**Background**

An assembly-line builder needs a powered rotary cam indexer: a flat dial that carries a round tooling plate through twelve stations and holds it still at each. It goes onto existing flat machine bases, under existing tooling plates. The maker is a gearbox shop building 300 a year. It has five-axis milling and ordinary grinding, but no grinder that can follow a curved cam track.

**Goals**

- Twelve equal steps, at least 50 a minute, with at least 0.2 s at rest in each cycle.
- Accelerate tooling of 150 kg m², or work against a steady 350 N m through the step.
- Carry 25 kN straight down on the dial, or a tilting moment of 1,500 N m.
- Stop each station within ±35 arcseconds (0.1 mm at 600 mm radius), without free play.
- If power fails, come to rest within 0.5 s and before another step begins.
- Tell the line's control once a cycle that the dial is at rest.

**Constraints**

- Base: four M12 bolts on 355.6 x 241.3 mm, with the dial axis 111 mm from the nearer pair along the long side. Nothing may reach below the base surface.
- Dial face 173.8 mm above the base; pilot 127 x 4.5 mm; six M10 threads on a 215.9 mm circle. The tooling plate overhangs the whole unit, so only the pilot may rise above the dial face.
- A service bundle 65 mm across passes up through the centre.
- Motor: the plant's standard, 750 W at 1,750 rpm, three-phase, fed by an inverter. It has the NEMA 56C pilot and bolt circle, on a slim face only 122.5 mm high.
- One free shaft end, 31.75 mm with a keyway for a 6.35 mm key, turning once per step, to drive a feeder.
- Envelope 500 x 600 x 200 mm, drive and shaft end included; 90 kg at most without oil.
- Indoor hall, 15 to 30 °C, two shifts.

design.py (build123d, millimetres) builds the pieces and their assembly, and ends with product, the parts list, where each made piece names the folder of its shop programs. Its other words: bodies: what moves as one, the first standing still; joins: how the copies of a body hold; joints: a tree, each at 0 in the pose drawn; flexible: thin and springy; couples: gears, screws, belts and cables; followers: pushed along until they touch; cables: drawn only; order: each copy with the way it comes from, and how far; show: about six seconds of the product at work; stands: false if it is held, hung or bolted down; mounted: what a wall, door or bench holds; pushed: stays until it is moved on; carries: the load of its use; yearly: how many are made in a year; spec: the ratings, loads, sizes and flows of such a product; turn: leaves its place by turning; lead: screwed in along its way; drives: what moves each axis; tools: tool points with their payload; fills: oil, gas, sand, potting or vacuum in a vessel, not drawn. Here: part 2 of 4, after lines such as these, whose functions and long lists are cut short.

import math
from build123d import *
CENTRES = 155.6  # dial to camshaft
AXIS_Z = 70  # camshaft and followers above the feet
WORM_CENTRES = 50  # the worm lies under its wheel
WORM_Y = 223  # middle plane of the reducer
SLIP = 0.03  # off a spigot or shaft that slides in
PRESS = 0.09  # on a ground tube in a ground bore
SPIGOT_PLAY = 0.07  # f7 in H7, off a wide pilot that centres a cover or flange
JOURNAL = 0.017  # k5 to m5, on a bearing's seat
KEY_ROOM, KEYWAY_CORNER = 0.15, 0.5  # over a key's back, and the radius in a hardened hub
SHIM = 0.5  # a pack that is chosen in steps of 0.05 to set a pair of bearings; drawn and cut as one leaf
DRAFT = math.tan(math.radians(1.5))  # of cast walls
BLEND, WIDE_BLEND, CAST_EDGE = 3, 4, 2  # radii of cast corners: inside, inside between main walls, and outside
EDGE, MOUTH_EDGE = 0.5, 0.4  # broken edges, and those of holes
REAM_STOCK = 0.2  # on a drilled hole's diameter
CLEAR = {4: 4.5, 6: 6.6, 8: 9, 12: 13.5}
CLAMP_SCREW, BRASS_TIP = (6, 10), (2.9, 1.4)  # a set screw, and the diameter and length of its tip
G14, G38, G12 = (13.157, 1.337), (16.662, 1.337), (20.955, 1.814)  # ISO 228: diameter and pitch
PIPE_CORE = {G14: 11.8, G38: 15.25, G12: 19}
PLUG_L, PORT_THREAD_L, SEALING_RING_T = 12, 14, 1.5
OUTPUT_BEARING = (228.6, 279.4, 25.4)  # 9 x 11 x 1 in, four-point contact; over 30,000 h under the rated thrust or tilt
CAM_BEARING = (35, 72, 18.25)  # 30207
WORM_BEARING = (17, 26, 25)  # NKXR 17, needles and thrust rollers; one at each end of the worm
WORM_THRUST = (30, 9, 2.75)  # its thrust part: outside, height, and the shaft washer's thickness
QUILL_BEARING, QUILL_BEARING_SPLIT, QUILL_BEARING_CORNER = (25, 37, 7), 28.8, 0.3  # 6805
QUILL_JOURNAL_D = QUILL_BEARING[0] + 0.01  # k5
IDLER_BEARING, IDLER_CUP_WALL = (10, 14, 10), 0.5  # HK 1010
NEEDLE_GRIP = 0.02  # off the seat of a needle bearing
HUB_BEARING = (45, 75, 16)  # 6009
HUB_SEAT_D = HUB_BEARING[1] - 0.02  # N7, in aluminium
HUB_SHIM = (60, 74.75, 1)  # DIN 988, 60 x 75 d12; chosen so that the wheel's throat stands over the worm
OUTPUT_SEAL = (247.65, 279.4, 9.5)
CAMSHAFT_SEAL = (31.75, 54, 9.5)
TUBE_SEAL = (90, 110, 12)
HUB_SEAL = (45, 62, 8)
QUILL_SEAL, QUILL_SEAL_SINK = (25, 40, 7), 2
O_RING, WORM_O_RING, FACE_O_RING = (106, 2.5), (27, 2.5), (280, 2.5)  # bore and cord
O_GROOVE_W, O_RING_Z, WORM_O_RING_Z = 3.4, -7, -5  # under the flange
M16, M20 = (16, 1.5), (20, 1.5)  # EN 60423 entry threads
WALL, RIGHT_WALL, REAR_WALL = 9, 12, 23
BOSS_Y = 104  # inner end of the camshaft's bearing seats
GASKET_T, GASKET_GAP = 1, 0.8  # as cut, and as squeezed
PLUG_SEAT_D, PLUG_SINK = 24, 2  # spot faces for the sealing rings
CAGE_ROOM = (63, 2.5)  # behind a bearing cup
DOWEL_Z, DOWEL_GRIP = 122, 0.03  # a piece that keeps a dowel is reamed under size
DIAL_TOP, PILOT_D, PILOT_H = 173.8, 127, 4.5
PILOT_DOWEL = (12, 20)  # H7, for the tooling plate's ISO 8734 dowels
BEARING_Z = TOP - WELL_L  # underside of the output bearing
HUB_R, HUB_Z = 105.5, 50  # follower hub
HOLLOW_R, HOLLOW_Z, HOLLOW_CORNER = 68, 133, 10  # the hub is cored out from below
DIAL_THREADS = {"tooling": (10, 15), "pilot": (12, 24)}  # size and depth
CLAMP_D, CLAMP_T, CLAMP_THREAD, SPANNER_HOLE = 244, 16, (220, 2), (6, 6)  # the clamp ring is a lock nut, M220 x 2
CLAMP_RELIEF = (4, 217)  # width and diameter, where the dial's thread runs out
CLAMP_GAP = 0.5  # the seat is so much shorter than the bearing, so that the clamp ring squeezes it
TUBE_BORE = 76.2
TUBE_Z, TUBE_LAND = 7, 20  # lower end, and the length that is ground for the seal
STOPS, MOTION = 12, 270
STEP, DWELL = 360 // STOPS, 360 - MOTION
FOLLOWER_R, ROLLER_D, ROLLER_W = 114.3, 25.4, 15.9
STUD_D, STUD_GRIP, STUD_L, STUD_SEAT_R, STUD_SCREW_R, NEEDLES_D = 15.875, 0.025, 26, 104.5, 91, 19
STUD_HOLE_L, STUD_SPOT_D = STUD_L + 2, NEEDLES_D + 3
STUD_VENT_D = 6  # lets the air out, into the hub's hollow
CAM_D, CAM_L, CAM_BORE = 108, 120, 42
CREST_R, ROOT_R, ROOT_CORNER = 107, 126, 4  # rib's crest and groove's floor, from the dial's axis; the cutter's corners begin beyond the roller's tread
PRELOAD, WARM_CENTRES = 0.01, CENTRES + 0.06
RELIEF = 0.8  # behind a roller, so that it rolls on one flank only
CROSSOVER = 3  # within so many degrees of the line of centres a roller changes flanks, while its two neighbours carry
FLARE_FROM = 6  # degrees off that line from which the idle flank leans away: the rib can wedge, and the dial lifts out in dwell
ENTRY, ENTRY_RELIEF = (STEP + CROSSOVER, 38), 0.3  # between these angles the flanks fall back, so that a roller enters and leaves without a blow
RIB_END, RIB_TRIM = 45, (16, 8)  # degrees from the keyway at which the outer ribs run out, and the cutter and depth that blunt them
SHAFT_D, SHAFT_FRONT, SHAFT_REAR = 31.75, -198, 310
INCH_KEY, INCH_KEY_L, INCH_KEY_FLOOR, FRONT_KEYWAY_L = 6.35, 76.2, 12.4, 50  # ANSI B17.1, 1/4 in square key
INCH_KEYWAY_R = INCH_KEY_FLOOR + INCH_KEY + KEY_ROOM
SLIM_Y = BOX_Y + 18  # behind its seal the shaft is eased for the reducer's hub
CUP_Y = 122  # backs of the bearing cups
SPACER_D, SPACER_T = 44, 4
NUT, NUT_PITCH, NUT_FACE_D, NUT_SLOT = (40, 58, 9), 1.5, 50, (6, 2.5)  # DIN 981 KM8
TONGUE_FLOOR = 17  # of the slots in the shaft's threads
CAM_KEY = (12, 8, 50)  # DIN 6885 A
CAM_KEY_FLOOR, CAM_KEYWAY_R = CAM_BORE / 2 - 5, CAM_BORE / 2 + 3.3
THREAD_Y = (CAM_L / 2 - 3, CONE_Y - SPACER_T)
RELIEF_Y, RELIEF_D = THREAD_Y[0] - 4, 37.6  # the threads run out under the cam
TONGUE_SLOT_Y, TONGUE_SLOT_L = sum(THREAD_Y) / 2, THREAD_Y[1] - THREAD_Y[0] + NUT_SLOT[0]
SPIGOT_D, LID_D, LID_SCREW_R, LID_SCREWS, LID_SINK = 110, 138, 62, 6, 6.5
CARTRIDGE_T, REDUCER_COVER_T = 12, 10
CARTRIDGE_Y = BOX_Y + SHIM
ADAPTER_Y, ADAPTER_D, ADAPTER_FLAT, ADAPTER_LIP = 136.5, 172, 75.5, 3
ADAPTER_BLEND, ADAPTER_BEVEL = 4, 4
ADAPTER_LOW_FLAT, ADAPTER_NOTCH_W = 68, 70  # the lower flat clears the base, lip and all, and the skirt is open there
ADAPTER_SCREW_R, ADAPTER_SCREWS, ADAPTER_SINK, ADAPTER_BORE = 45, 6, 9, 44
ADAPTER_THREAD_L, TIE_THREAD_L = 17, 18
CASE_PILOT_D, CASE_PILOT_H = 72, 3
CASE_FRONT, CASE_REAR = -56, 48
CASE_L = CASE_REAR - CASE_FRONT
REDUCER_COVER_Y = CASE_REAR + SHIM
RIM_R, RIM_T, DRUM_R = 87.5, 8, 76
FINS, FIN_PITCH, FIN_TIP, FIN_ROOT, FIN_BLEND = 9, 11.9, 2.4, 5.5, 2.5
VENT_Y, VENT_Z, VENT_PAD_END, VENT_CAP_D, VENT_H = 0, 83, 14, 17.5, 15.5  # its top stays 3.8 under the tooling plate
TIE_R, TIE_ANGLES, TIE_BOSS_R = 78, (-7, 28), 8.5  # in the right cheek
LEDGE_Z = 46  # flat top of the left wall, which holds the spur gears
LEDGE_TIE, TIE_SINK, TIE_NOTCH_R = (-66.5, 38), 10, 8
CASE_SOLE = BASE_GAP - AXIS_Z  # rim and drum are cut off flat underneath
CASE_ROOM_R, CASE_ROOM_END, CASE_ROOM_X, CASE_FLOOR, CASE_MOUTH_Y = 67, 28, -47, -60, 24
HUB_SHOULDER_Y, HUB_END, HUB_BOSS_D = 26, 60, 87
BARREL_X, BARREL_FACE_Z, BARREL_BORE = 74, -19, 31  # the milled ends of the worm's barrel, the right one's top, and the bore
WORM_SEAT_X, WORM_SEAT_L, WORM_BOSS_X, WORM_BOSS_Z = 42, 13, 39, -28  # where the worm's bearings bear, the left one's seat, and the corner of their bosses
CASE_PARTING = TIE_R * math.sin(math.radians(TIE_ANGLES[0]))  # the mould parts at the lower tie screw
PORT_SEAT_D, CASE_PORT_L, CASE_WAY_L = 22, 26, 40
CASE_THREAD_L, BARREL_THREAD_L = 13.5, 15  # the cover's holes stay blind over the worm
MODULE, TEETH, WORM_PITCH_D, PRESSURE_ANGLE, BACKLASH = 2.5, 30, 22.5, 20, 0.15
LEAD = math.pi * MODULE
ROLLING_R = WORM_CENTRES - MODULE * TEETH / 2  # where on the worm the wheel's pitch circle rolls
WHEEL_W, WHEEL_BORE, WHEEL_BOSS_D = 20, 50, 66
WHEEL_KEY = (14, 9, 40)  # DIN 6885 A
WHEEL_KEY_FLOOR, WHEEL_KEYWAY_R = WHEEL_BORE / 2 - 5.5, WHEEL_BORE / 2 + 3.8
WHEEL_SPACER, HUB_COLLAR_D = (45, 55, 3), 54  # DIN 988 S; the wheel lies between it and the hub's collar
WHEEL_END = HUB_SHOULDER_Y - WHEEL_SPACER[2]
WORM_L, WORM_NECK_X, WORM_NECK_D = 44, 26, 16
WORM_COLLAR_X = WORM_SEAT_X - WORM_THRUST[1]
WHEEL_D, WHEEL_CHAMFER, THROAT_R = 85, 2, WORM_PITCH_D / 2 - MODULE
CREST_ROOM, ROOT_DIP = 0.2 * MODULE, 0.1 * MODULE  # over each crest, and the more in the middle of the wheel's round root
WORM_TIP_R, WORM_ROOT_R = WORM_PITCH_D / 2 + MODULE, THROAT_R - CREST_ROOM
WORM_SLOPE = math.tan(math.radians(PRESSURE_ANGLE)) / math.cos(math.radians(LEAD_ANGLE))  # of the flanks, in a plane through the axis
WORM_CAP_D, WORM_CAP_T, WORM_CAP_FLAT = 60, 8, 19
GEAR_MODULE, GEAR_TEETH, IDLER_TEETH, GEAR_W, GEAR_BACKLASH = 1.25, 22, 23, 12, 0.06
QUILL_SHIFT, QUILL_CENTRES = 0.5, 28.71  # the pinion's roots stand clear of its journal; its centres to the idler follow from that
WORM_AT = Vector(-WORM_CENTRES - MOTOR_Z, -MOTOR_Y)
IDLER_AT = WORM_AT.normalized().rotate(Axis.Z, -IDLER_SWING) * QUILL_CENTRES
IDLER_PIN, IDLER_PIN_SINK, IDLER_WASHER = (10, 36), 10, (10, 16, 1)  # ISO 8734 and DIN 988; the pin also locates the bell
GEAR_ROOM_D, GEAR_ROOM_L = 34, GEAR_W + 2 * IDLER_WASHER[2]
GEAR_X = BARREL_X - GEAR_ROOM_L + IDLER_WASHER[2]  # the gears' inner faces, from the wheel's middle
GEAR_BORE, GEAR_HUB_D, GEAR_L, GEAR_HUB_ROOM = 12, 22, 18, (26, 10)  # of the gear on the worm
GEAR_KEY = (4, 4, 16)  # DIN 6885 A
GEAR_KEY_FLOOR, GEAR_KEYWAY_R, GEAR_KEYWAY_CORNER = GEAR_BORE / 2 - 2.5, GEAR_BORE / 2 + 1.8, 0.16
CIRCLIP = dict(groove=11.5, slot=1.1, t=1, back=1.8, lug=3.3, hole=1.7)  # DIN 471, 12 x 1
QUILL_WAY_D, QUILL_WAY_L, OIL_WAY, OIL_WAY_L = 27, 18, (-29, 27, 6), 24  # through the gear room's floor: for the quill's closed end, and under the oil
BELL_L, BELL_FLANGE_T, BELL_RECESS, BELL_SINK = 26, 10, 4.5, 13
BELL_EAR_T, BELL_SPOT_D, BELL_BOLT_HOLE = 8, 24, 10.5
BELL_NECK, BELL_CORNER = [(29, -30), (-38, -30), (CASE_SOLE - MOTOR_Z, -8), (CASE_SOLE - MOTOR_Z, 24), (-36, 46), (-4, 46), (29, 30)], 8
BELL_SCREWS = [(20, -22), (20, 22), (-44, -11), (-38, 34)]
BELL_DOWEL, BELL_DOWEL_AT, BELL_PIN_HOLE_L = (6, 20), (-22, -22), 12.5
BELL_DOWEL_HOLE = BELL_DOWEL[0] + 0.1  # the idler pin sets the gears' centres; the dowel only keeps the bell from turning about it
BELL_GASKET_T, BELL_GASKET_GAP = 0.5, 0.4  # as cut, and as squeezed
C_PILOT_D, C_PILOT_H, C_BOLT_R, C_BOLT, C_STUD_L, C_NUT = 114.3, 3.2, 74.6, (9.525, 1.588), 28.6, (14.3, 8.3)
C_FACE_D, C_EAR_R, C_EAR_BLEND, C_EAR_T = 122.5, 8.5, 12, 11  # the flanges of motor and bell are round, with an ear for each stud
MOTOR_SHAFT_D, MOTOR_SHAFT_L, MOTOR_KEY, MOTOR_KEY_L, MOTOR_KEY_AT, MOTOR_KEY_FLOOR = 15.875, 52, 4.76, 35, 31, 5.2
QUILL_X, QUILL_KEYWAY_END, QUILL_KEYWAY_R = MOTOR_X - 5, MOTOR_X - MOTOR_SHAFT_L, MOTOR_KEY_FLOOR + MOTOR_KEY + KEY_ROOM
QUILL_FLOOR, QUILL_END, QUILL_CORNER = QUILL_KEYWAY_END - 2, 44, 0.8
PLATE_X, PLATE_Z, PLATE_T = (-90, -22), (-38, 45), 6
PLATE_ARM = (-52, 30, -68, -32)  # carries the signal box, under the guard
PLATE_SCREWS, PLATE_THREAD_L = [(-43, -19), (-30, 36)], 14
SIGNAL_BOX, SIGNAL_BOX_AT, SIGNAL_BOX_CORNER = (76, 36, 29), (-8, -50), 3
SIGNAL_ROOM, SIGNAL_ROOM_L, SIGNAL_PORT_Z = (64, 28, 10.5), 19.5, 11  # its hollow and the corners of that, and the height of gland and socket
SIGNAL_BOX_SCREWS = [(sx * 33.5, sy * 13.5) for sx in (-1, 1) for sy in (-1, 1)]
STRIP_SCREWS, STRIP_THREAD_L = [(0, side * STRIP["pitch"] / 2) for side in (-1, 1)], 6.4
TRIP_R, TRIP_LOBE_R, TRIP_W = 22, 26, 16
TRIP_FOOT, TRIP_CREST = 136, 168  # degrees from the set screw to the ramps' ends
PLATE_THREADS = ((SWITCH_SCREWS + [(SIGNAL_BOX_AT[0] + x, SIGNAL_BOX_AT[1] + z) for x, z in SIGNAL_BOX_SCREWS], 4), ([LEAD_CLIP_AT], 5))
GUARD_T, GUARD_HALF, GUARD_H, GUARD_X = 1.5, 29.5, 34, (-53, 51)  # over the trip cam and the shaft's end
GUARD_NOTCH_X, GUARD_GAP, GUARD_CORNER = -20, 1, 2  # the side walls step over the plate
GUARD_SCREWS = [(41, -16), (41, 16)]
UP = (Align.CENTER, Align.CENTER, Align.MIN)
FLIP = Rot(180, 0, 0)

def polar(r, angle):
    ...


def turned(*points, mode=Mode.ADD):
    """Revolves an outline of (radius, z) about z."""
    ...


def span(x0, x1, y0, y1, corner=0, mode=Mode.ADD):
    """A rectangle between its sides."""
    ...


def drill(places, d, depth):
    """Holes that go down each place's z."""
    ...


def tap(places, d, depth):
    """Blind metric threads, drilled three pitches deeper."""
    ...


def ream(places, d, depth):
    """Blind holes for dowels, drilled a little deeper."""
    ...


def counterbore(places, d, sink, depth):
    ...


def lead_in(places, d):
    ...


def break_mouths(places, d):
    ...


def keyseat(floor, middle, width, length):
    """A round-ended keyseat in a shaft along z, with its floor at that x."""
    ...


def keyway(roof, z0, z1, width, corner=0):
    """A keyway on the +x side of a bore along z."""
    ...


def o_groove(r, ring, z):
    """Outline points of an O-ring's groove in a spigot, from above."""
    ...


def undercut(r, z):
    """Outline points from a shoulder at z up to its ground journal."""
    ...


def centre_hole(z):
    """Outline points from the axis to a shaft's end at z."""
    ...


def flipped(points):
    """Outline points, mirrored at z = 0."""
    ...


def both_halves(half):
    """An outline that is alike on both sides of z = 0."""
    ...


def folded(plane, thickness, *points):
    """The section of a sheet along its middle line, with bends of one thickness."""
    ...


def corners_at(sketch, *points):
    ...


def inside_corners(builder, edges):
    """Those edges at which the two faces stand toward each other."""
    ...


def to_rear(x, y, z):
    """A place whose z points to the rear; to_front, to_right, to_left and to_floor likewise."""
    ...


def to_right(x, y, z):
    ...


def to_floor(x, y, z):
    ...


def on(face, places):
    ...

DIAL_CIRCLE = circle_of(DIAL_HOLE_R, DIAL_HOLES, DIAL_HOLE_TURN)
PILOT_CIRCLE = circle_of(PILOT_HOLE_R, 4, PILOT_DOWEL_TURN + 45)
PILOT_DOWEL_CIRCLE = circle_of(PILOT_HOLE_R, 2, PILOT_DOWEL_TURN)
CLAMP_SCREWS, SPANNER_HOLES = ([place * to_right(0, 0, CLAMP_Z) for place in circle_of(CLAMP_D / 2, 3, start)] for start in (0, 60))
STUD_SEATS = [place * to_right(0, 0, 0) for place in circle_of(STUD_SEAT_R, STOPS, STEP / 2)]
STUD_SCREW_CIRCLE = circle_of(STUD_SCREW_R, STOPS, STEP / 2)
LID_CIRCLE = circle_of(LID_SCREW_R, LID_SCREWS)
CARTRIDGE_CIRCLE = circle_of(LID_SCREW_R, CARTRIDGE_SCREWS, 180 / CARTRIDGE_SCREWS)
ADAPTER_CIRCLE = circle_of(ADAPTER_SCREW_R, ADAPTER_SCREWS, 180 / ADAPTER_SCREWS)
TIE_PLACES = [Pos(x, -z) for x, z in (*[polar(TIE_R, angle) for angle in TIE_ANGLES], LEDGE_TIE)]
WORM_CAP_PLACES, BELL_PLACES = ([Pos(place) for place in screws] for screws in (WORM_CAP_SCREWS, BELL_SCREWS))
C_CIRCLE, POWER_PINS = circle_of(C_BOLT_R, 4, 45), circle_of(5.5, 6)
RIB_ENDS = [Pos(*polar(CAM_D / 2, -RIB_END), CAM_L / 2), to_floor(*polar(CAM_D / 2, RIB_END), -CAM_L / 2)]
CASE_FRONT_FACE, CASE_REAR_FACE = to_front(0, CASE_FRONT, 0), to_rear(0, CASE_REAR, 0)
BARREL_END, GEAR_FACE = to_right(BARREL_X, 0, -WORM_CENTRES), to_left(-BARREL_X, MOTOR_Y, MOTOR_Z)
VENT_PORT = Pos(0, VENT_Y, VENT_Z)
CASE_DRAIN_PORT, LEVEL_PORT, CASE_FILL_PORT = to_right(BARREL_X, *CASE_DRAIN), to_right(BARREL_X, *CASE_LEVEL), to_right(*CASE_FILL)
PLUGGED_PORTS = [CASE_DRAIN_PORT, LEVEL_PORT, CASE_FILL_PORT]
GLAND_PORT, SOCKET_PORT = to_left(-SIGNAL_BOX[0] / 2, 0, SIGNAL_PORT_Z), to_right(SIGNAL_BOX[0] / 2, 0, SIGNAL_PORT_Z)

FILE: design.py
def make_dial():
    """Dial and follower hub in one piece; z = 0 is the underside of the output bearing."""
    face, low, rim, seat = DIAL_TOP - BEARING_Z, HUB_Z - BEARING_Z, OUTPUT_SEAL[0] / 2, (OUTPUT_BEARING[0] + JOURNAL) / 2
    top, web, bore, shoulder, pilot = face + PILOT_H, HOLLOW_Z - BEARING_Z, TUBE_SEAL[0] / 2, OUTPUT_BEARING[2], PILOT_D / 2
    thread, relief, run_out = CLAMP_THREAD[0] / 2, CLAMP_RELIEF[1] / 2, CLAMP_GAP - CLAMP_RELIEF[0]
    with BuildPart() as dial:
        turned((bore, low), (HUB_R - 1, low), (HUB_R, low + 1), (HUB_R, -CLAMP_T), (relief, -CLAMP_T), (thread, thread - relief - CLAMP_T),
               (thread, run_out), (relief, run_out), (relief, CLAMP_GAP), (seat - EDGE, CLAMP_GAP), (seat, CLAMP_GAP + EDGE), *flipped(undercut(seat, -shoulder)),
               (rim - EDGE, shoulder), (rim, shoulder + EDGE), (rim, face - 1.5), (rim - 1.5, face),
               (pilot, face), (pilot, top - 1), (pilot - 1, top), (bore + EDGE, top), (bore, top - EDGE))
        with BuildSketch(Plane.XZ) as hollow:
            Polygon((bore, low), (HOLLOW_R + 1, low), (HOLLOW_R, low + 1), (HOLLOW_R, web), (bore, web), align=None)
            fillet(hollow.vertices().sort_by_distance((HOLLOW_R, web))[0], HOLLOW_CORNER)
        revolve(axis=Axis.Z, mode=Mode.SUBTRACT)
        tap(on(Pos(0, 0, face), DIAL_CIRCLE), *DIAL_THREADS["tooling"])
        tap(on(Pos(0, 0, top), PILOT_CIRCLE), *DIAL_THREADS["pilot"])
        ream(on(Pos(0, 0, top), PILOT_DOWEL_CIRCLE), *PILOT_DOWEL)
        for z, places, (d, _) in ((face, DIAL_CIRCLE, DIAL_THREADS["tooling"]), (top, PILOT_CIRCLE, DIAL_THREADS["pilot"]), (top, PILOT_DOWEL_CIRCLE, PILOT_DOWEL)):
            break_mouths(on(Pos(0, 0, z), places), d)
        seats = on(Pos(0, 0, AXIS_Z - BEARING_Z), STUD_SEATS)
        drill([place * Pos(0, 0, 2) for place in seats], STUD_SPOT_D, 2)
        drill(seats, STUD_D, STUD_HOLE_L)
        drill(seats, STUD_VENT_D, HUB_R - HOLLOW_R)
        drill(on(to_floor(0, 0, low), STUD_SCREW_CIRCLE), 8, AXIS_Z - HUB_Z)
    return dial.part


def make_clamp_ring():
    """Screws onto the dial; z = 0 bears on the output bearing. Three set screws lock it on the thread."""
    r, bore = CLAMP_D / 2, CLAMP_THREAD[0] / 2
    with BuildPart() as ring:
        turned((bore + EDGE, 0), (r - EDGE, 0), (r, EDGE), (r, CLAMP_T - 1), (r - 1, CLAMP_T), (bore + EDGE, CLAMP_T), (bore, CLAMP_T - EDGE), (bore, EDGE))
        drill(CLAMP_SCREWS, CLAMP_SCREW[0], r - HUB_R)
        drill(SPANNER_HOLES, *SPANNER_HOLE)
    return ring.part


def make_centre_tube():
    length, seat, bore = DIAL_TOP + PILOT_H - TUBE_Z, HOLLOW_Z - TUBE_Z, TUBE_BORE / 2
    r, tight = TUBE_SEAL[0] / 2, (TUBE_SEAL[0] + PRESS) / 2
    with BuildPart() as tube:
        turned((bore + EDGE, 0), (r - 1.5, 0), (r, 4), (r, TUBE_LAND), (r - EDGE, TUBE_LAND + 2), (r - EDGE, seat - 1), (tight, seat + 1),
               (tight, length - EDGE), (tight - EDGE, length), (bore + EDGE, length), (bore, length - EDGE), (bore, EDGE))
    return tube.part


# ---- Cam and camshaft

def dial_turn(cam):
    """Modified sine law: the dial's angle, and its rate, at a cam angle from mid-dwell."""
    steps, rest = divmod(cam - DWELL / 2, 360)
    u = min(rest / MOTION, 1)
    if 1 / 8 < u < 7 / 8:
        phase = math.pi / 3 * (1 + 4 * u)
        rise, rate = 2 + math.pi * u - 9 / 4 * math.sin(phase), 1 - 3 * math.cos(phase)
    else:
        phase = 4 * math.pi * u
        rise, rate = 4 * round(u) + math.pi * u - math.sin(phase) / 4, 1 - math.cos(phase)
    return STEP * (steps + rise / (4 + math.pi)), STEP / MOTION * math.pi * rate / (4 + math.pi)


def ramp(angle, start, end):
    """Rises smoothly from 0 at start to 1 at end."""
    return math.sin(min(max((angle - start) / (end - start), 0), 1) * math.pi / 2) ** 2


def flank_point(cam, r, side, inward=0):
    """Where a roller touches the cam, r from the dial's axis, or a point inward of that in the groove. It enters one and a half steps before the line of centres."""
    turn, rate = dial_turn(cam)
    angle = turn - 1.5 * STEP
    along = Vector(1, 0, 0).rotate(Axis.Y, -angle)
    relief = RELIEF * ramp(side * angle, -CROSSOVER, CROSSOVER) + (ROOT_R - r) * math.tan(math.radians(STEP / 2)) * ramp(side * angle, FLARE_FROM, STEP / 2)
    relief += ENTRY_RELIEF * ramp(abs(angle), *ENTRY)
    pressure = math.atan2(r * rate, CENTRES - r * along.X)
    normal = along.rotate(Axis.Y, -90) * math.cos(pressure) + Vector(0, math.sin(pressure), 0)
    return (along * r + normal * side * (ROLLER_D / 2 - PRELOAD + relief - inward) - Vector(WARM_CENTRES, 0, 0)).rotate(Axis.Z, cam)


def groove_section(ahead, behind, *floor):
    """Two flanks, each from the mouth down to the floor."""
    steps = list(range(len(ahead)))
    return Wire([Edge.make_spline(ahead, parameters=steps), *floor, Edge.make_spline(behind[::-1], parameters=steps), Edge.make_line(behind[0], ahead[0])])


def cam_groove(start, length):
    """The room that a roller sweeps during one motion or one dwell."""
    sections, foot, arc = [], ROOT_R - ROOT_CORNER, [polar(ROOT_CORNER, angle) for angle in (0, 45, 90)]
    for cam in range(start, start + length + 1, 5):
        ahead, behind = ([flank_point(cam, foot - height, side) for height in range(24, -1, -4)] for side in (1, -1))
        near, far = ([flank_point(cam, foot + down, side, ROOT_CORNER - out) for out, down in arc] for side in (1, -1))
        sections.append(groove_section(ahead, behind, Edge.make_three_point_arc(*near), Edge.make_line(near[-1], far[-1]), Edge.make_three_point_arc(*far[::-1])))
    return Solid.make_loft(sections)


def cam_blank():
    with BuildPart() as blank:
        with BuildSketch(Plane.XZ) as outline:
            span(CAM_BORE / 2, CAM_D / 2, -CAM_L / 2, CAM_L / 2)
            chamfer(outline.vertices(), 1)
            with Locations((CENTRES, 0)):
                Circle(CREST_R, mode=Mode.SUBTRACT)
        revolve(axis=Axis.Z)
        keyway(CAM_KEYWAY_R, -CAM_L / 2, CAM_L / 2, CAM_KEY[0], KEYWAY_CORNER)
    return blank.part


def make_cam():
    # 873 N m press a flank with 1220 MPa, most sharply 0.2 under it; nitriding steel with a skin of 0.6 bears 1250 to 1450 for good (ISO 6336-5)
    # the dwell flanks, which place and lock the dial, are ground after nitriding
    # the moving flanks are milled, nitrided and polished, where a cam grinder would finish them too
    with BuildPart() as cam:
        add(cam_blank())
        for turn in range(3):
            if turn:
                add(cam_groove(360 * turn - DWELL // 2, DWELL), mode=Mode.SUBTRACT)
            add(cam_groove(360 * turn + DWELL // 2, MOTION), mode=Mode.SUBTRACT)
        drill(RIB_ENDS, *RIB_TRIM)
    return cam.part


def make_camshaft():
    r, slim, journal, thread, relief = SHAFT_D / 2, (SHAFT_D - SLIP) / 2, (CAM_BEARING[0] + JOURNAL) / 2, NUT[0] / 2, RELIEF_D / 2
    half = [((CAM_BORE - SLIP) / 2, RELIEF_Y - 1), (thread, RELIEF_Y), (relief, RELIEF_Y), (relief, THREAD_Y[0]), (thread, THREAD_Y[0]),
            (thread, THREAD_Y[1] - 1), (thread - 1, THREAD_Y[1]), *undercut(journal, THREAD_Y[1]), (journal, CUP_Y - 1), (r, CUP_Y + 2)]
    with BuildPart() as shaft:
        turned(*centre_hole(SHAFT_FRONT), (r - 1, SHAFT_FRONT), (r, SHAFT_FRONT + 1), *both_halves(half),
               (r, SLIM_Y), (slim, SLIM_Y + 1), (slim, SHAFT_REAR - 1), (slim - 1, SHAFT_REAR), *centre_hole(SHAFT_REAR)[::-1])
        keyseat(INCH_KEY_FLOOR, SHAFT_FRONT, INCH_KEY, 2 * FRONT_KEYWAY_L)
        keyseat(CAM_KEY_FLOOR, 0, CAM_KEY[0], CAM_KEY[2])
        keyseat(INCH_KEY_FLOOR, WORM_Y, INCH_KEY, INCH_KEY_L)
        for side in (-1, 1):
            keyseat(TONGUE_FLOOR, side * TONGUE_SLOT_Y, NUT_SLOT[0], TONGUE_SLOT_L)
    return shaft.part


def plain_ring(bore, outside, width):
    with BuildPart() as ring:
        Cylinder(outside / 2, width, align=UP)
        Hole(bore / 2)
    return ring.part


def make_bearing_spacer():
    return plain_ring(CAM_BEARING[0] + 0.1, SPACER_D, SPACER_T)


def make_cartridge():
    """Carries the rear bearing cup and seal; z = 0 lies on the shim."""
    r, rim, cup, seal = (SPIGOT_D - SLIP) / 2, (LID_D - SPIGOT_PLAY) / 2, CAM_BEARING[1] / 2, CAMSHAFT_SEAL[1] / 2
    nose, back, seal_seat = BOSS_Y - CARTRIDGE_Y, CUP_Y - CARTRIDGE_Y, CARTRIDGE_T - CAMSHAFT_SEAL[2]
    with BuildPart() as cartridge:
        turned((seal, CARTRIDGE_T - 1), (seal + EDGE, CARTRIDGE_T), (rim - EDGE, CARTRIDGE_T), (rim, CARTRIDGE_T - EDGE), (rim, 0), (r, 0), *o_groove(r, O_RING, O_RING_Z), (r, nose + 2), (r - 1, nose),
               (cup + EDGE, nose), (cup, nose + EDGE), (cup, back), (CAGE_ROOM[0] / 2, back), (CAGE_ROOM[0] / 2, back + CAGE_ROOM[1]),
               (seal - 4, back + CAGE_ROOM[1]), (seal - 4, seal_seat), (seal, seal_seat))
        counterbore(on(Pos(0, 0, CARTRIDGE_T), CARTRIDGE_CIRCLE), 6, LID_SINK, CARTRIDGE_T)
        tap(on(Pos(0, 0, CARTRIDGE_T), ADAPTER_CIRCLE), 8, ADAPTER_THREAD_L)
    return cartridge.part


def shim(bore, outside, holes):
    with BuildPart() as pack:
        add(plain_ring(bore + 0.5, outside, SHIM))
        drill(on(Pos(0, 0, SHIM), holes), CLEAR[6], SHIM)
    return pack.part


def make_cartridge_shim():
    return shim(SPIGOT_D, LID_D, CARTRIDGE_CIRCLE)


# ---- Worm reducer

def make_reducer_adapter():
    """z = 0 is the face that takes the reducer; the front is recessed over the cartridge."""
    front, seat = ADAPTER_Y - WORM_Y - CASE_FRONT, CARTRIDGE_Y + CARTRIDGE_T - WORM_Y - CASE_FRONT
    r, recess, pilot, bore = ADAPTER_D / 2, LID_D / 2, CASE_PILOT_D / 2, ADAPTER_BORE / 2
    with BuildPart() as adapter:
        turned((pilot, -EDGE), (pilot + EDGE, 0), (RIM_R - EDGE, 0), (RIM_R, -EDGE), (RIM_R, -ADAPTER_LIP), (r, -ADAPTER_LIP), (r, front + ADAPTER_BEVEL), (r - ADAPTER_BEVEL, front),
               (recess + EDGE, front), (recess, front + EDGE), (recess, seat), (bore, seat), (bore, -CASE_PILOT_H - 2), (pilot, -CASE_PILOT_H - 2))
        with BuildSketch(Plane.YZ):  # flats at top and bottom; the upper one is bevelled, and leaves the lip
            span(-ADAPTER_FLAT, -2 * RIM_R, 2 * front, -ADAPTER_LIP, corner=ADAPTER_BLEND)
            span(ADAPTER_LOW_FLAT, RIM_R, front, 0)
            with Locations((-ADAPTER_FLAT, front)):
                RegularPolygon(ADAPTER_BEVEL, 4)
        extrude(amount=RIM_R, both=True, mode=Mode.SUBTRACT)
        with BuildSketch(Plane.XY.offset(seat)):
            span(-ADAPTER_NOTCH_W / 2, ADAPTER_NOTCH_W / 2, 0, RIM_R)
        extrude(amount=front, mode=Mode.SUBTRACT)
        counterbore(ADAPTER_CIRCLE, 8, ADAPTER_SINK, -seat)
        tap(TIE_PLACES, 8, TIE_THREAD_L)
    return adapter.part

def fin_flank(k, side):
    """Two points of a fin's flank: in the drum, and over the rim."""
    x = (k - FINS // 2) * FIN_PITCH
    return [(x + side * FIN_ROOT / 2, math.sqrt(DRUM_R ** 2 - x ** 2) - BLEND), (x + side * FIN_TIP / 2, math.sqrt(RIM_R ** 2 - x ** 2) + BLEND)]


def case_body():
    """The outside of the reducer's casting; the origin is the middle of the worm wheel."""
    rear, back, over = Plane.XZ.offset(-CASE_REAR), CASE_FRONT + RIM_T, RIM_R + WALL
    foot = BARREL_X + PLUG_SINK
    sump = [(-BARREL_X, CASE_SOLE), (foot, CASE_SOLE), (foot + (CASE_PARTING - CASE_SOLE) * DRAFT, CASE_PARTING), (-BARREL_X, CASE_PARTING)]
    with BuildPart() as case:
        with BuildSketch(rear) as outline:  # drum, crown, the cheek for the tie screws, sump and left wall
            Polygon(*fin_flank(FINS - 1, 1), (DRUM_R / 2, RIM_R + 1), (-DRUM_R / 2, RIM_R + 1), *fin_flank(0, -1)[::-1], align=None)
            Circle(DRUM_R)
            low, high = (Vector(polar(TIE_R, angle)) for angle in TIE_ANGLES)
            SlotCenterPoint((low + high) / 2, low, 2 * TIE_BOSS_R)
            span(0, high.X, 0, high.Y + TIE_BOSS_R - 1)
            Polygon(*sump, align=None)
            span(-over, 0, -over, LEDGE_Z)
            fillet([v for v in outline.vertices() if abs(math.hypot(v.X, v.Y) - DRUM_R) < 0.01 and v.Y > 0] + corners_at(outline, (low.X, low.Y - TIE_BOSS_R)), BLEND)
        extrude(amount=CASE_L)
        with BuildSketch(Plane.YZ):  # rim, drafted from the parting
            Polygon((CASE_FRONT, over), (CASE_FRONT, -over), (back, -over), (back + (over - CASE_PARTING) * DRAFT, CASE_PARTING), (back, over), align=None)
        extrude(amount=over, both=True)
        with BuildSketch(rear):
            span(-BARREL_X, over, CASE_SOLE, over)
        extrude(amount=CASE_L, mode=Mode.INTERSECT)
        fillet(inside_corners(case, case.edges().filter_by_position(Axis.Y, CASE_FRONT, back + WALL)), CAST_EDGE)
        with BuildSketch(rear):
            Circle(RIM_R)
            Polygon(*sump, align=None)
        extrude(amount=CASE_L, mode=Mode.INTERSECT)
        with Locations(CASE_FRONT_FACE):
            Cylinder((CASE_PILOT_D - SPIGOT_PLAY) / 2, CASE_PILOT_H, align=UP)
        for k in range(FINS - 1):  # the two middle grooves end at the vent's pad
            with BuildPart(mode=Mode.SUBTRACT) as groove:
                with BuildSketch(rear) as section:
                    Polygon(*fin_flank(k + 1, -1), *fin_flank(k, 1)[::-1], align=None)
                    Circle(DRUM_R, mode=Mode.SUBTRACT)
                    fillet(section.vertices().sort_by_distance((0, 0))[:2], FIN_BLEND)
                extrude(amount=CASE_REAR - (VENT_PAD_END if FINS // 2 in (k, k + 1) else back))
                fillet(groove.edges().group_by(Axis.Y)[0].sort_by_distance((0, 0))[:-1], CAST_EDGE)
    return case.part


def case_room():
    """The cored oil room, less the bearing bosses."""
    with BuildPart() as room:
        with BuildSketch(Plane.XZ.offset(-CASE_ROOM_END)) as outline:
            Circle(CASE_ROOM_R)
            span(CASE_ROOM_X, RIM_R, WORM_BOSS_Z, RIM_R, mode=Mode.INTERSECT)
            span(-WORM_BOSS_X, WORM_BOSS_X, CASE_FLOOR, 0)
            fillet([v for v in outline.vertices() if abs(v.Y) > 1], BLEND + EDGE)
        extrude(amount=CASE_ROOM_END - CASE_FRONT - WALL)
        fillet(room.edges().filter_by(Plane.XZ), BLEND)
        with BuildPart(mode=Mode.SUBTRACT) as boss:  # the front bearing's boss joins the left wall
            with BuildSketch(Plane.XZ.offset(HUB_SHOULDER_Y)):
                SlotCenterPoint((-DRUM_R, 0), (0, 0), HUB_BOSS_D)
            extrude(amount=-HUB_SHOULDER_Y - CASE_FRONT)
            fillet(boss.edges().group_by(Axis.Y)[-1], BLEND)
        fillet(room.edges(Select.NEW), CAST_EDGE)
    return room.part


def gear_room():
    """Three round bays, for pinion, idler and the worm's gear."""
    with BuildSketch() as room:
        with Locations((0, 0), IDLER_AT):
            Circle(GEAR_ROOM_D / 2)
        with Locations(WORM_AT):
            Circle(BARREL_BORE / 2)
    return room.sketch


def make_reducer_case():
    floor = GEAR_FACE * Pos(0, 0, -GEAR_ROOM_L)
    with BuildPart() as case:
        add(case_body())
        add(case_room(), mode=Mode.SUBTRACT)
        drill([CASE_REAR_FACE], SPIGOT_D, CASE_REAR - CASE_MOUTH_Y)
        drill([CASE_REAR_FACE], HUB_SEAT_D, CASE_REAR + HUB_SHOULDER_Y + HUB_BEARING[2] + HUB_SHIM[2])
        drill([CASE_REAR_FACE], HUB_SEAL[1], CASE_L + CASE_PILOT_H)
        tap(on(CASE_REAR_FACE, LID_CIRCLE), 6, CASE_THREAD_L)
        counterbore(on(CASE_REAR_FACE, TIE_PLACES), 8, TIE_SINK, CASE_L)
        with BuildSketch(Plane.XZ.offset(-CASE_REAR)):  # the ledge ends under its tie screw's head
            span(-2 * RIM_R, LEDGE_TIE[0] + TIE_NOTCH_R, LEDGE_TIE[1] - TIE_NOTCH_R, RIM_R, TIE_NOTCH_R)
        extrude(amount=TIE_SINK, mode=Mode.SUBTRACT)
        with BuildSketch(Plane.YZ.offset(BARREL_X)):  # one face for the worm cap and the plugs beside it
            span(CASE_FRONT, CASE_REAR, CASE_SOLE, BARREL_FACE_Z)
        extrude(amount=RIM_R - BARREL_X, mode=Mode.SUBTRACT)
        drill([BARREL_END], BARREL_BORE, BARREL_X + WORM_SEAT_X)  # the worm's seats
        drill([BARREL_END], WORM_BEARING[1] - NEEDLE_GRIP, 2 * BARREL_X)
        tap(on(BARREL_END, WORM_CAP_PLACES), 6, BARREL_THREAD_L)
        extrude(GEAR_FACE * gear_room(), amount=-GEAR_ROOM_L, mode=Mode.SUBTRACT)
        drill([GEAR_FACE * Pos(WORM_AT)], BARREL_BORE, BARREL_X - WORM_SEAT_X - WORM_SEAT_L)
        drill([floor], QUILL_WAY_D, QUILL_WAY_L)
        drill([floor * Pos(OIL_WAY[:2])], OIL_WAY[2], OIL_WAY_L)
        drill([floor * Pos(IDLER_AT)], IDLER_PIN[0] - DOWEL_GRIP, IDLER_PIN_SINK)
        drill([floor * Pos(IDLER_AT)], IDLER_PIN[0] - REAM_STOCK, OIL_WAY_L)
        ream([GEAR_FACE * Pos(BELL_DOWEL_AT)], BELL_DOWEL[0] - DOWEL_GRIP, BELL_DOWEL[1] / 2)
        tap(on(GEAR_FACE, BELL_PLACES), 6, BARREL_THREAD_L)
        lead_in([CASE_REAR_FACE], SPIGOT_D)
        lead_in([to_rear(0, -HUB_SHOULDER_Y, 0)], HUB_SEAT_D)
        lead_in([CASE_FRONT_FACE * Pos(0, 0, CASE_PILOT_H)], HUB_SEAL[1])
        lead_in([BARREL_END], BARREL_BORE)
        drill([port * Pos(0, 0, WALL) for port in (VENT_PORT, *PLUGGED_PORTS)], PORT_SEAT_D, WALL)
        drill([VENT_PORT, CASE_FILL_PORT], G14[0], CASE_PORT_L)
        drill([CASE_DRAIN_PORT, LEVEL_PORT], G14[0], PORT_THREAD_L)
        drill([CASE_DRAIN_PORT, LEVEL_PORT], PIPE_CORE[G14], CASE_WAY_L)
    return case.part


def make_reducer_cover():
    """z = 0 lies on the shim."""
    r, nose, seat, seal = (SPIGOT_D - SPIGOT_PLAY) / 2, HUB_SHOULDER_Y - REDUCER_COVER_Y, HUB_SEAT_D / 2, HUB_SEAL[1] / 2
    with BuildPart() as cover:
        turned((seal, REDUCER_COVER_T - 1), (seal + EDGE, REDUCER_COVER_T), (LID_D / 2 - EDGE, REDUCER_COVER_T), (LID_D / 2, REDUCER_COVER_T - EDGE), (LID_D / 2, 0),
               (r, 0), *o_groove(r, O_RING, O_RING_Z), (r, -13), (r - 1, -15), (HUB_BOSS_D / 2, -15),
               (HUB_BOSS_D / 2, nose), (seat + EDGE, nose), (seat, nose + EDGE), (seat, nose + HUB_BEARING[2]), (seal, nose + HUB_BEARING[2]))
        counterbore(on(Pos(0, 0, REDUCER_COVER_T), LID_CIRCLE), 6, LID_SINK, REDUCER_COVER_T)
        tap([Pos(x, -z, REDUCER_COVER_T) for x, z in PLATE_SCREWS + GUARD_SCREWS], 6, PLATE_THREAD_L)
    return cover.part


def make_reducer_shim():
    return shim(SPIGOT_D, LID_D, LID_CIRCLE)


def make_wheel_hub():
    """The wheel's key lies opposite the camshaft's."""
    r, bore, seat, collar = (HUB_BEARING[0] + JOURNAL) / 2, SHAFT_D / 2, (WHEEL_BORE + JOURNAL) / 2, HUB_COLLAR_D / 2
    end = [(r, HUB_END - 2), (r - 1, HUB_END), (bore + 1, HUB_END), (bore, HUB_END - 1)]
    with BuildPart() as hub:
        turned(*flipped(undercut(r, WHEEL_END - EDGE) + end), (seat - EDGE, EDGE - WHEEL_END), (seat, 2 - WHEEL_END), *flipped(undercut(seat, -WHEEL_END)),
               (collar, WHEEL_END), (collar, HUB_SHOULDER_Y), *undercut(r, HUB_SHOULDER_Y), *end)
        keyway(INCH_KEYWAY_R, -HUB_END, HUB_END, INCH_KEY)
        keyseat(-WHEEL_KEY_FLOOR, 0, WHEEL_KEY[0], WHEEL_KEY[2])
    return hub.part


def mesh_point(y, z, side):
    """Where the worm's flank touches a tooth, y from the worm's axis and z off the wheel's middle. In each such plane the thread rolls past as a rack."""
    r, worm_r, rise = math.hypot(y, z), WORM_PITCH_D / 2, LEAD / (2 * math.pi)
    along = side * (LEAD / 4 + BACKLASH / 2 + (worm_r - r) * WORM_SLOPE) + rise * math.atan2(z, y)
    contact = (y - ROLLING_R) / (side * WORM_SLOPE * y / r + rise * z / r ** 2)
    return Vector(WORM_CENTRES - y, contact, z).rotate(Axis.Z, (along - contact) / LEAD * 360 / TEETH)


def tooth_gap():
    """The room that the worm's thread sweeps between two teeth, with a round root."""
    sections = []
    for k in range(-4, 5):
        z = k / 4 * (WHEEL_W / 2 + EDGE)
        low, crest = WORM_CENTRES - WHEEL_D / 2, math.sqrt((WORM_TIP_R + CREST_ROOM) ** 2 - z ** 2)
        ahead, behind = ([mesh_point(low + (crest - low) * n / 5, z, side) for n in range(6)] for side in (1, -1))
        root = Vector(WORM_CENTRES - crest - ROOT_DIP, 0, z).rotate(Axis.Z, math.degrees(math.atan2(z, crest)) / TEETH)
        sections.append(groove_section(ahead, behind, Edge.make_three_point_arc(ahead[-1], root, behind[-1])))
    return Solid.make_loft(sections)


def make_worm_wheel():
    """Its hobbed teeth wrap the worm and bear across their whole width."""
    with BuildPart() as wheel:
        with BuildSketch(Plane.XZ) as outline:
            span(WHEEL_BORE / 2, WHEEL_D / 2, -WHEEL_W / 2, WHEEL_W / 2)
            chamfer(outline.vertices().group_by(Axis.X)[-1], WHEEL_CHAMFER)
            span(WHEEL_BORE / 2, WHEEL_BOSS_D / 2, -WHEEL_END, WHEEL_END)
            with Locations((WORM_CENTRES, 0)):  # the throat wraps the worm
                Circle(THROAT_R, mode=Mode.SUBTRACT)
        revolve(axis=Axis.Z)
        lead_in([Pos(0, 0, WHEEL_END), to_floor(0, 0, -WHEEL_END)], WHEEL_BORE)
        keyway(WHEEL_KEYWAY_R, -WHEEL_END, WHEEL_END, WHEEL_KEY[0])
        with PolarLocations(0, TEETH, 180 / TEETH):
            add(tooth_gap(), mode=Mode.SUBTRACT)
    return wheel.part


def make_worm():
    """One right-hand start; z = 0 lies under the wheel. The needles run on its hardened journals, and the long end takes the gear."""
    pitch_r, over, neck, journal, seat = WORM_PITCH_D / 2, WORM_TIP_R + 0.5, WORM_NECK_D / 2, WORM_BEARING[0] / 2, (GEAR_BORE - SLIP) / 2
    groove, clip, clip_end = CIRCLIP["groove"] / 2, GEAR_X + GEAR_L, GEAR_X + GEAR_L + CIRCLIP["slot"]
    tail = WORM_COLLAR_X + WORM_BEARING[2] + 1
    half = [(WORM_TIP_R, WORM_L / 2 - 3), (neck, WORM_L / 2), (neck, WORM_NECK_X), (WORM_TIP_R, WORM_COLLAR_X - 4), (WORM_TIP_R, WORM_COLLAR_X), *undercut(journal, WORM_COLLAR_X)]
    with BuildPart(mode=Mode.PRIVATE) as gap:  # one turn of the thread's groove
        with BuildLine():
            Helix(LEAD, LEAD, pitch_r)
        with BuildSketch(Plane.XZ):
            Polygon(*[(r, side * (LEAD / 4 + (r - pitch_r) * WORM_SLOPE)) for r, side in ((WORM_ROOT_R, -1), (over, -1), (over, 1), (WORM_ROOT_R, 1))], align=None)
        sweep(is_frenet=True)
    with BuildPart() as worm:
        turned((0, -tail), (journal - 1, -tail), (journal, 2 - tail), *both_halves(half), (journal, GEAR_X - 2), (journal - EDGE, GEAR_X), (seat, GEAR_X),
               (seat, clip), (groove, clip), (groove, clip_end), (seat, clip_end), (seat, clip_end + 1.5), (seat - EDGE, clip_end + 2), (0, clip_end + 2))
        for k in range(-3, 3):
            add(Pos(0, 0, k * LEAD) * gap.part, mode=Mode.SUBTRACT)
        keyseat(GEAR_KEY_FLOOR, GEAR_X + GEAR_L / 2, GEAR_KEY[0], GEAR_KEY[2])
    return worm.part


def tip_r(teeth, shift=0):
    return GEAR_MODULE * (teeth / 2 + 1 + shift)


def spur_teeth(teeth, z, shift=0):
    """Cuts involute teeth into a blank, from z up; one of them stands on +x."""
    pressure, tip = math.radians(PRESSURE_ANGLE), tip_r(teeth, shift)
    base, root = GEAR_MODULE * teeth / 2 * math.cos(pressure), tip - 2.25 * GEAR_MODULE
    at_base = (math.pi / 2 - 2 * shift * math.tan(pressure) + GEAR_BACKLASH / GEAR_MODULE) / teeth - math.tan(pressure) + pressure
    start = max(base, root + 0.4 * GEAR_MODULE)
    rolls = [(r, math.acos(min(base / r, 1))) for r in (start + (tip + EDGE - start) * k / 6 for k in range(7))]
    flanks = [[polar(r, side * math.degrees(at_base + math.tan(roll) - roll)) for r, roll in rolls] for side in (-1, 1)]
    with BuildSketch(mode=Mode.PRIVATE) as gap:
        with BuildLine():
            for flank in flanks:
                Spline(*flank)
            ThreePointArc(flanks[0][0], (root, 0), flanks[1][0])
            Line(flanks[0][-1], flanks[1][-1])
        make_face()
    with BuildSketch(Plane.XY.offset(z)) as gaps:
        with PolarLocations(0, teeth, 180 / teeth):
            add(gap.sketch)
    extrude(gaps.sketch, amount=GEAR_L, dir=(0, 0, 1), mode=Mode.SUBTRACT)


def pinion_blank():
    """z runs to the left from the wheel's middle. The quill takes a NEMA 56C shaft, and is closed against the oil."""
    journal, land, tip, top = QUILL_JOURNAL_D / 2, (QUILL_SEAL[0] - SLIP) / 2, tip_r(GEAR_TEETH, QUILL_SHIFT), GEAR_X + GEAR_W
    stub, shoulder = QUILL_BEARING[0] / 2 - 0.25, BARREL_X + BELL_GASKET_GAP
    seat_end = shoulder + QUILL_BEARING[2]
    with BuildPart() as blank:
        turned((0, QUILL_END), (stub - 1, QUILL_END), (stub, QUILL_END + 1), (stub, GEAR_X), (tip, GEAR_X), (tip, top), (QUILL_BEARING_SPLIT / 2, shoulder), *undercut(journal, shoulder),
               (journal, seat_end), (land, seat_end + 1), (land, QUILL_X - 1.5), (land - EDGE, QUILL_X), (0, QUILL_X))
        drill([Pos(0, 0, QUILL_X)], MOTOR_SHAFT_D, QUILL_X - QUILL_FLOOR)
        fillet(blank.edges(Select.LAST).sort_by(Axis.Z)[0], QUILL_CORNER)
        lead_in([Pos(0, 0, QUILL_X)], MOTOR_SHAFT_D)
    return blank.part


def make_motor_pinion():
    # 4.1 N m press the flanks with 730 MPa; nitrided 42CrMo4 bears 1000 (ISO 6336-5)
    with BuildPart() as pinion:
        add(pinion_blank())
        spur_teeth(GEAR_TEETH, GEAR_X, QUILL_SHIFT)
        with BuildPart(mode=Mode.SUBTRACT) as blind_keyway:
            with Locations((QUILL_KEYWAY_R / 2, 0, QUILL_KEYWAY_END)):
                Box(QUILL_KEYWAY_R, MOTOR_KEY, MOTOR_SHAFT_L, align=UP)
            fillet(blind_keyway.edges(), KEYWAY_CORNER)
    return pinion.part


def idler_blank():
    with BuildPart() as blank:
        add(plain_ring(IDLER_BEARING[1] - NEEDLE_GRIP, 2 * tip_r(IDLER_TEETH), GEAR_W))
        chamfer(blank.edges().filter_by(GeomType.CIRCLE), EDGE)
    return blank.part


def make_idler_gear():
    with BuildPart() as gear:
        add(idler_blank())
        spur_teeth(IDLER_TEETH, 0)
    return gear.part


def driven_blank():
    bore, tip, hub = GEAR_BORE / 2, tip_r(GEAR_TEETH), GEAR_HUB_D / 2
    with BuildPart() as blank:
        turned((bore + EDGE, 0), (tip - EDGE, 0), (tip, EDGE), (tip, GEAR_W - EDGE), (tip - EDGE, GEAR_W), (hub, GEAR_W), (hub, GEAR_L - EDGE), (hub - EDGE, GEAR_L),
               (bore, GEAR_L), (bore, EDGE))
    return blank.part


def make_driven_gear():
    """Keyed on the worm."""
    with BuildPart() as gear:
        add(driven_blank())
        keyway(GEAR_KEYWAY_R, 0, GEAR_L, GEAR_KEY[0], GEAR_KEYWAY_CORNER)
        spur_teeth(GEAR_TEETH, 0)
    return gear.part


def cap_flat():
    """Cuts cap or shim off where it would meet the base."""
    with Locations((WORM_CAP_FLAT, 0)):
        Box(WORM_CAP_D, WORM_CAP_D, WORM_CAP_D, align=(Align.MIN, Align.CENTER, Align.CENTER), mode=Mode.SUBTRACT)


def cap_blank():
    r, rim, seat, nose = (BARREL_BORE - SLIP) / 2, WORM_CAP_D / 2, (WORM_BEARING[1] - NEEDLE_GRIP) / 2, WORM_SEAT_X - BARREL_X - SHIM
    floor = nose + WORM_BEARING[2] - WORM_THRUST[1] + 3
    with BuildPart() as cap:
        turned((0, floor), (seat, floor), (seat, nose + EDGE), (seat + EDGE / 2, nose), (r - EDGE, nose), (r, nose + EDGE), *o_groove(r, WORM_O_RING, WORM_O_RING_Z)[::-1], (r, 0),
               (rim, 0), (rim, WORM_CAP_T - 1), (rim - 1, WORM_CAP_T), (0, WORM_CAP_T))
    return cap.part


def make_worm_cap():
    """Carries the worm's right bearing; z = 0 lies on the shim."""
    with BuildPart() as cap:
        add(cap_blank())
        cap_flat()
        drill(on(Pos(0, 0, WORM_CAP_T), WORM_CAP_PLACES), CLEAR[6], WORM_CAP_T)
    return cap.part


def make_worm_shim():
    with BuildPart() as pack:
        add(shim(BARREL_BORE, WORM_CAP_D, WORM_CAP_PLACES))
        cap_flat()
    return pack.part


def c_flange():
    """The outline of the flanges of motor and bell."""
    with BuildSketch() as flange:
        Circle(C_FACE_D / 2)
        for turn in (-45, 45):
            SlotCenterToCenter(2 * C_BOLT_R, 2 * C_EAR_R, rotation=turn)
        fillet([v for v in flange.vertices() if abs(math.hypot(v.X, v.Y) - C_FACE_D / 2) < 0.01 and abs(v.Y) > 1], C_EAR_BLEND)
    return flange.sketch


def bell_neck():
    with BuildSketch() as neck:
        Polygon(*BELL_NECK[::-1], align=None)
        fillet(neck.vertices(), BELL_CORNER)
    return neck.sketch


def bell_flange():
    with BuildSketch() as flange:
        add(c_flange())
        add(bell_neck())
        known = [Vector(v) for v in c_flange().vertices() + bell_neck().vertices()]
        fillet([v for v in flange.vertices() if Vector(v) not in known], BELL_CORNER)
    return flange.sketch


def make_motor_bell():
    """Covers the spur gears and carries the pinion; z = 0 lies on the gasket. Its flange is a NEMA 56C input."""
    face = Pos(0, 0, BELL_L)
    with BuildPart() as bell:
        extrude(bell_neck(), amount=BELL_L)
        extrude(face * bell_flange(), amount=-BELL_FLANGE_T)
        for d, depth in ((C_PILOT_D, BELL_RECESS), (QUILL_SEAL[1], BELL_RECESS + QUILL_SEAL_SINK + QUILL_SEAL[2]), (GEAR_ROOM_D, BELL_L)):
            drill([face], d, depth)
        drill([FLIP], QUILL_BEARING[1], QUILL_BEARING[2])
        for place, d in ((face, C_PILOT_D), (face * Pos(0, 0, -BELL_RECESS), QUILL_SEAL[1]), (FLIP, QUILL_BEARING[1])):
            lead_in([place], d)
        drill([Pos(WORM_AT) * FLIP], *GEAR_HUB_ROOM)
        ream([Pos(IDLER_AT) * FLIP], IDLER_PIN[0], BELL_PIN_HOLE_L)
        ream([Pos(BELL_DOWEL_AT) * FLIP], BELL_DOWEL_HOLE, BELL_PIN_HOLE_L)
        counterbore(on(face, BELL_PLACES), 6, BELL_SINK, BELL_L)
        drill(on(face, C_CIRCLE), BELL_BOLT_HOLE, BELL_FLANGE_T)
        drill(on(face * Pos(0, 0, -BELL_EAR_T), C_CIRCLE), BELL_SPOT_D, BELL_FLANGE_T - BELL_EAR_T)
    return bell.part


def make_bell_gasket():
    with BuildPart() as gasket:
        with BuildSketch():
            add(bell_neck())
            add(gear_room(), mode=Mode.SUBTRACT)
            with Locations(*BELL_SCREWS, BELL_DOWEL_AT):
                Circle(CLEAR[6] / 2, mode=Mode.SUBTRACT)
        extrude(amount=BELL_GASKET_T)
    return gasket.part


# ---- Cycle switch

def make_switch_plate():
    with BuildPart() as plate:
        with BuildSketch() as outline:
            span(*PLATE_X, *PLATE_Z)
            span(*PLATE_ARM)
            fillet(outline.vertices(), CAST_EDGE)
            Circle(TRIP_LOBE_R + 3, mode=Mode.SUBTRACT)
            for places, d in ((PLATE_SCREWS, CLEAR[6]), *PLATE_THREADS):
                with Locations(*places):
                    Circle(d / 2, mode=Mode.SUBTRACT)
        extrude(amount=PLATE_T)
    return plate.part


def signal_box_block(height):
    """It stands on z = 0, and is hollow from there."""
    with BuildPart() as block:
        with BuildSketch():
            RectangleRounded(*SIGNAL_BOX[:2], SIGNAL_BOX_CORNER)
            with Locations(*SIGNAL_BOX_SCREWS):
                Circle(CLEAR[4] / 2, mode=Mode.SUBTRACT)
        extrude(amount=height)
        with BuildSketch():
            RectangleRounded(*SIGNAL_ROOM)
        extrude(amount=SIGNAL_ROOM_L, mode=Mode.SUBTRACT)
    return block.part


def make_signal_box():
    """Shuts in the terminal strip and the socket's back; the switch plate is its lid."""
    with BuildPart() as box:
        add(signal_box_block(SIGNAL_BOX[2]))
        drill([GLAND_PORT, SOCKET_PORT], M16[0], PORT_THREAD_L)
        tap([to_floor(x, y, SIGNAL_ROOM_L) for x, y in STRIP_SCREWS], 2.5, STRIP_THREAD_L)
    return box.part


def make_signal_box_gasket():
    return signal_box_block(GASKET_T)


def make_trip_cam():
    """The lobe stands opposite the keyway, so it meets the switch at mid-dwell."""
    with BuildPart() as trip:
        with BuildSketch():
            with BuildLine():
                ThreePointArc(polar(TRIP_R, -TRIP_FOOT), (TRIP_R, 0), polar(TRIP_R, TRIP_FOOT))
                ThreePointArc(polar(TRIP_LOBE_R, TRIP_CREST), (-TRIP_LOBE_R, 0), polar(TRIP_LOBE_R, -TRIP_CREST))
                for side in (-1, 1):
                    Line(polar(TRIP_R, side * TRIP_FOOT), polar(TRIP_LOBE_R, side * TRIP_CREST))
            make_face()
            Circle(SHAFT_D / 2, mode=Mode.SUBTRACT)
        extrude(amount=TRIP_W / 2, both=True)
        drill([to_right(TRIP_R, 0, 0)], 6, TRIP_R)
    return trip.part


def make_trip_guard():
    """z = 0 is the outside of the lid; the switch closes the open end."""
    middle, wall, relieved = GUARD_T / 2, GUARD_HALF - GUARD_T / 2, GUARD_HALF - 3 * GUARD_T
    with BuildPart() as guard:
        extrude(folded(Plane.XZ, GUARD_T, (GUARD_X[0], middle), (wall, middle), (wall, GUARD_H - middle), (GUARD_X[1], GUARD_H - middle)), amount=relieved, both=True)
        fillet(guard.edges().filter_by(Axis.Z).group_by(Axis.X)[-1], 2 * BLEND)
        with BuildPart():  # side walls
            extrude(folded(Plane.YZ, GUARD_T, (-wall, GUARD_H), (-wall, middle), (wall, middle), (wall, GUARD_H)), amount=-GUARD_X[0], both=True)
            with BuildSketch(Plane.XZ):
                add(guard_wall())
            extrude(amount=GUARD_HALF, both=True, mode=Mode.INTERSECT)
        drill([Pos(x, y, GUARD_H) for x, y in GUARD_SCREWS], CLEAR[6], GUARD_T)
    return guard.part


def guard_wall():
    with BuildSketch() as wall:
        span(GUARD_X[0], GUARD_NOTCH_X, 0, GUARD_H - PLATE_T - GUARD_GAP)
        span(GUARD_NOTCH_X, GUARD_HALF - 3 * GUARD_T, 0, GUARD_H - GUARD_GAP)
        fillet(wall.vertices().filter_by_position(Axis.Y, GUARD_T, GUARD_H), GUARD_CORNER)
    return wall.sketch


# ---- Bought: bearings and followers

def taper_cup(size, rollers):
    slope = math.tan(math.radians(rollers["angle"]))
    with BuildPart() as cup:
        Cylinder(size[1] / 2, rollers["cup"], align=UP)
        fillet(cup.edges().filter_by(GeomType.CIRCLE).sort_by(Axis.Z)[0], rollers["corner"])
        Cone(0.04 - rollers["apex"] * slope, 0.04 + (rollers["cup"] - rollers["apex"]) * slope, rollers["cup"], align=UP, mode=Mode.SUBTRACT)
    return cup.part
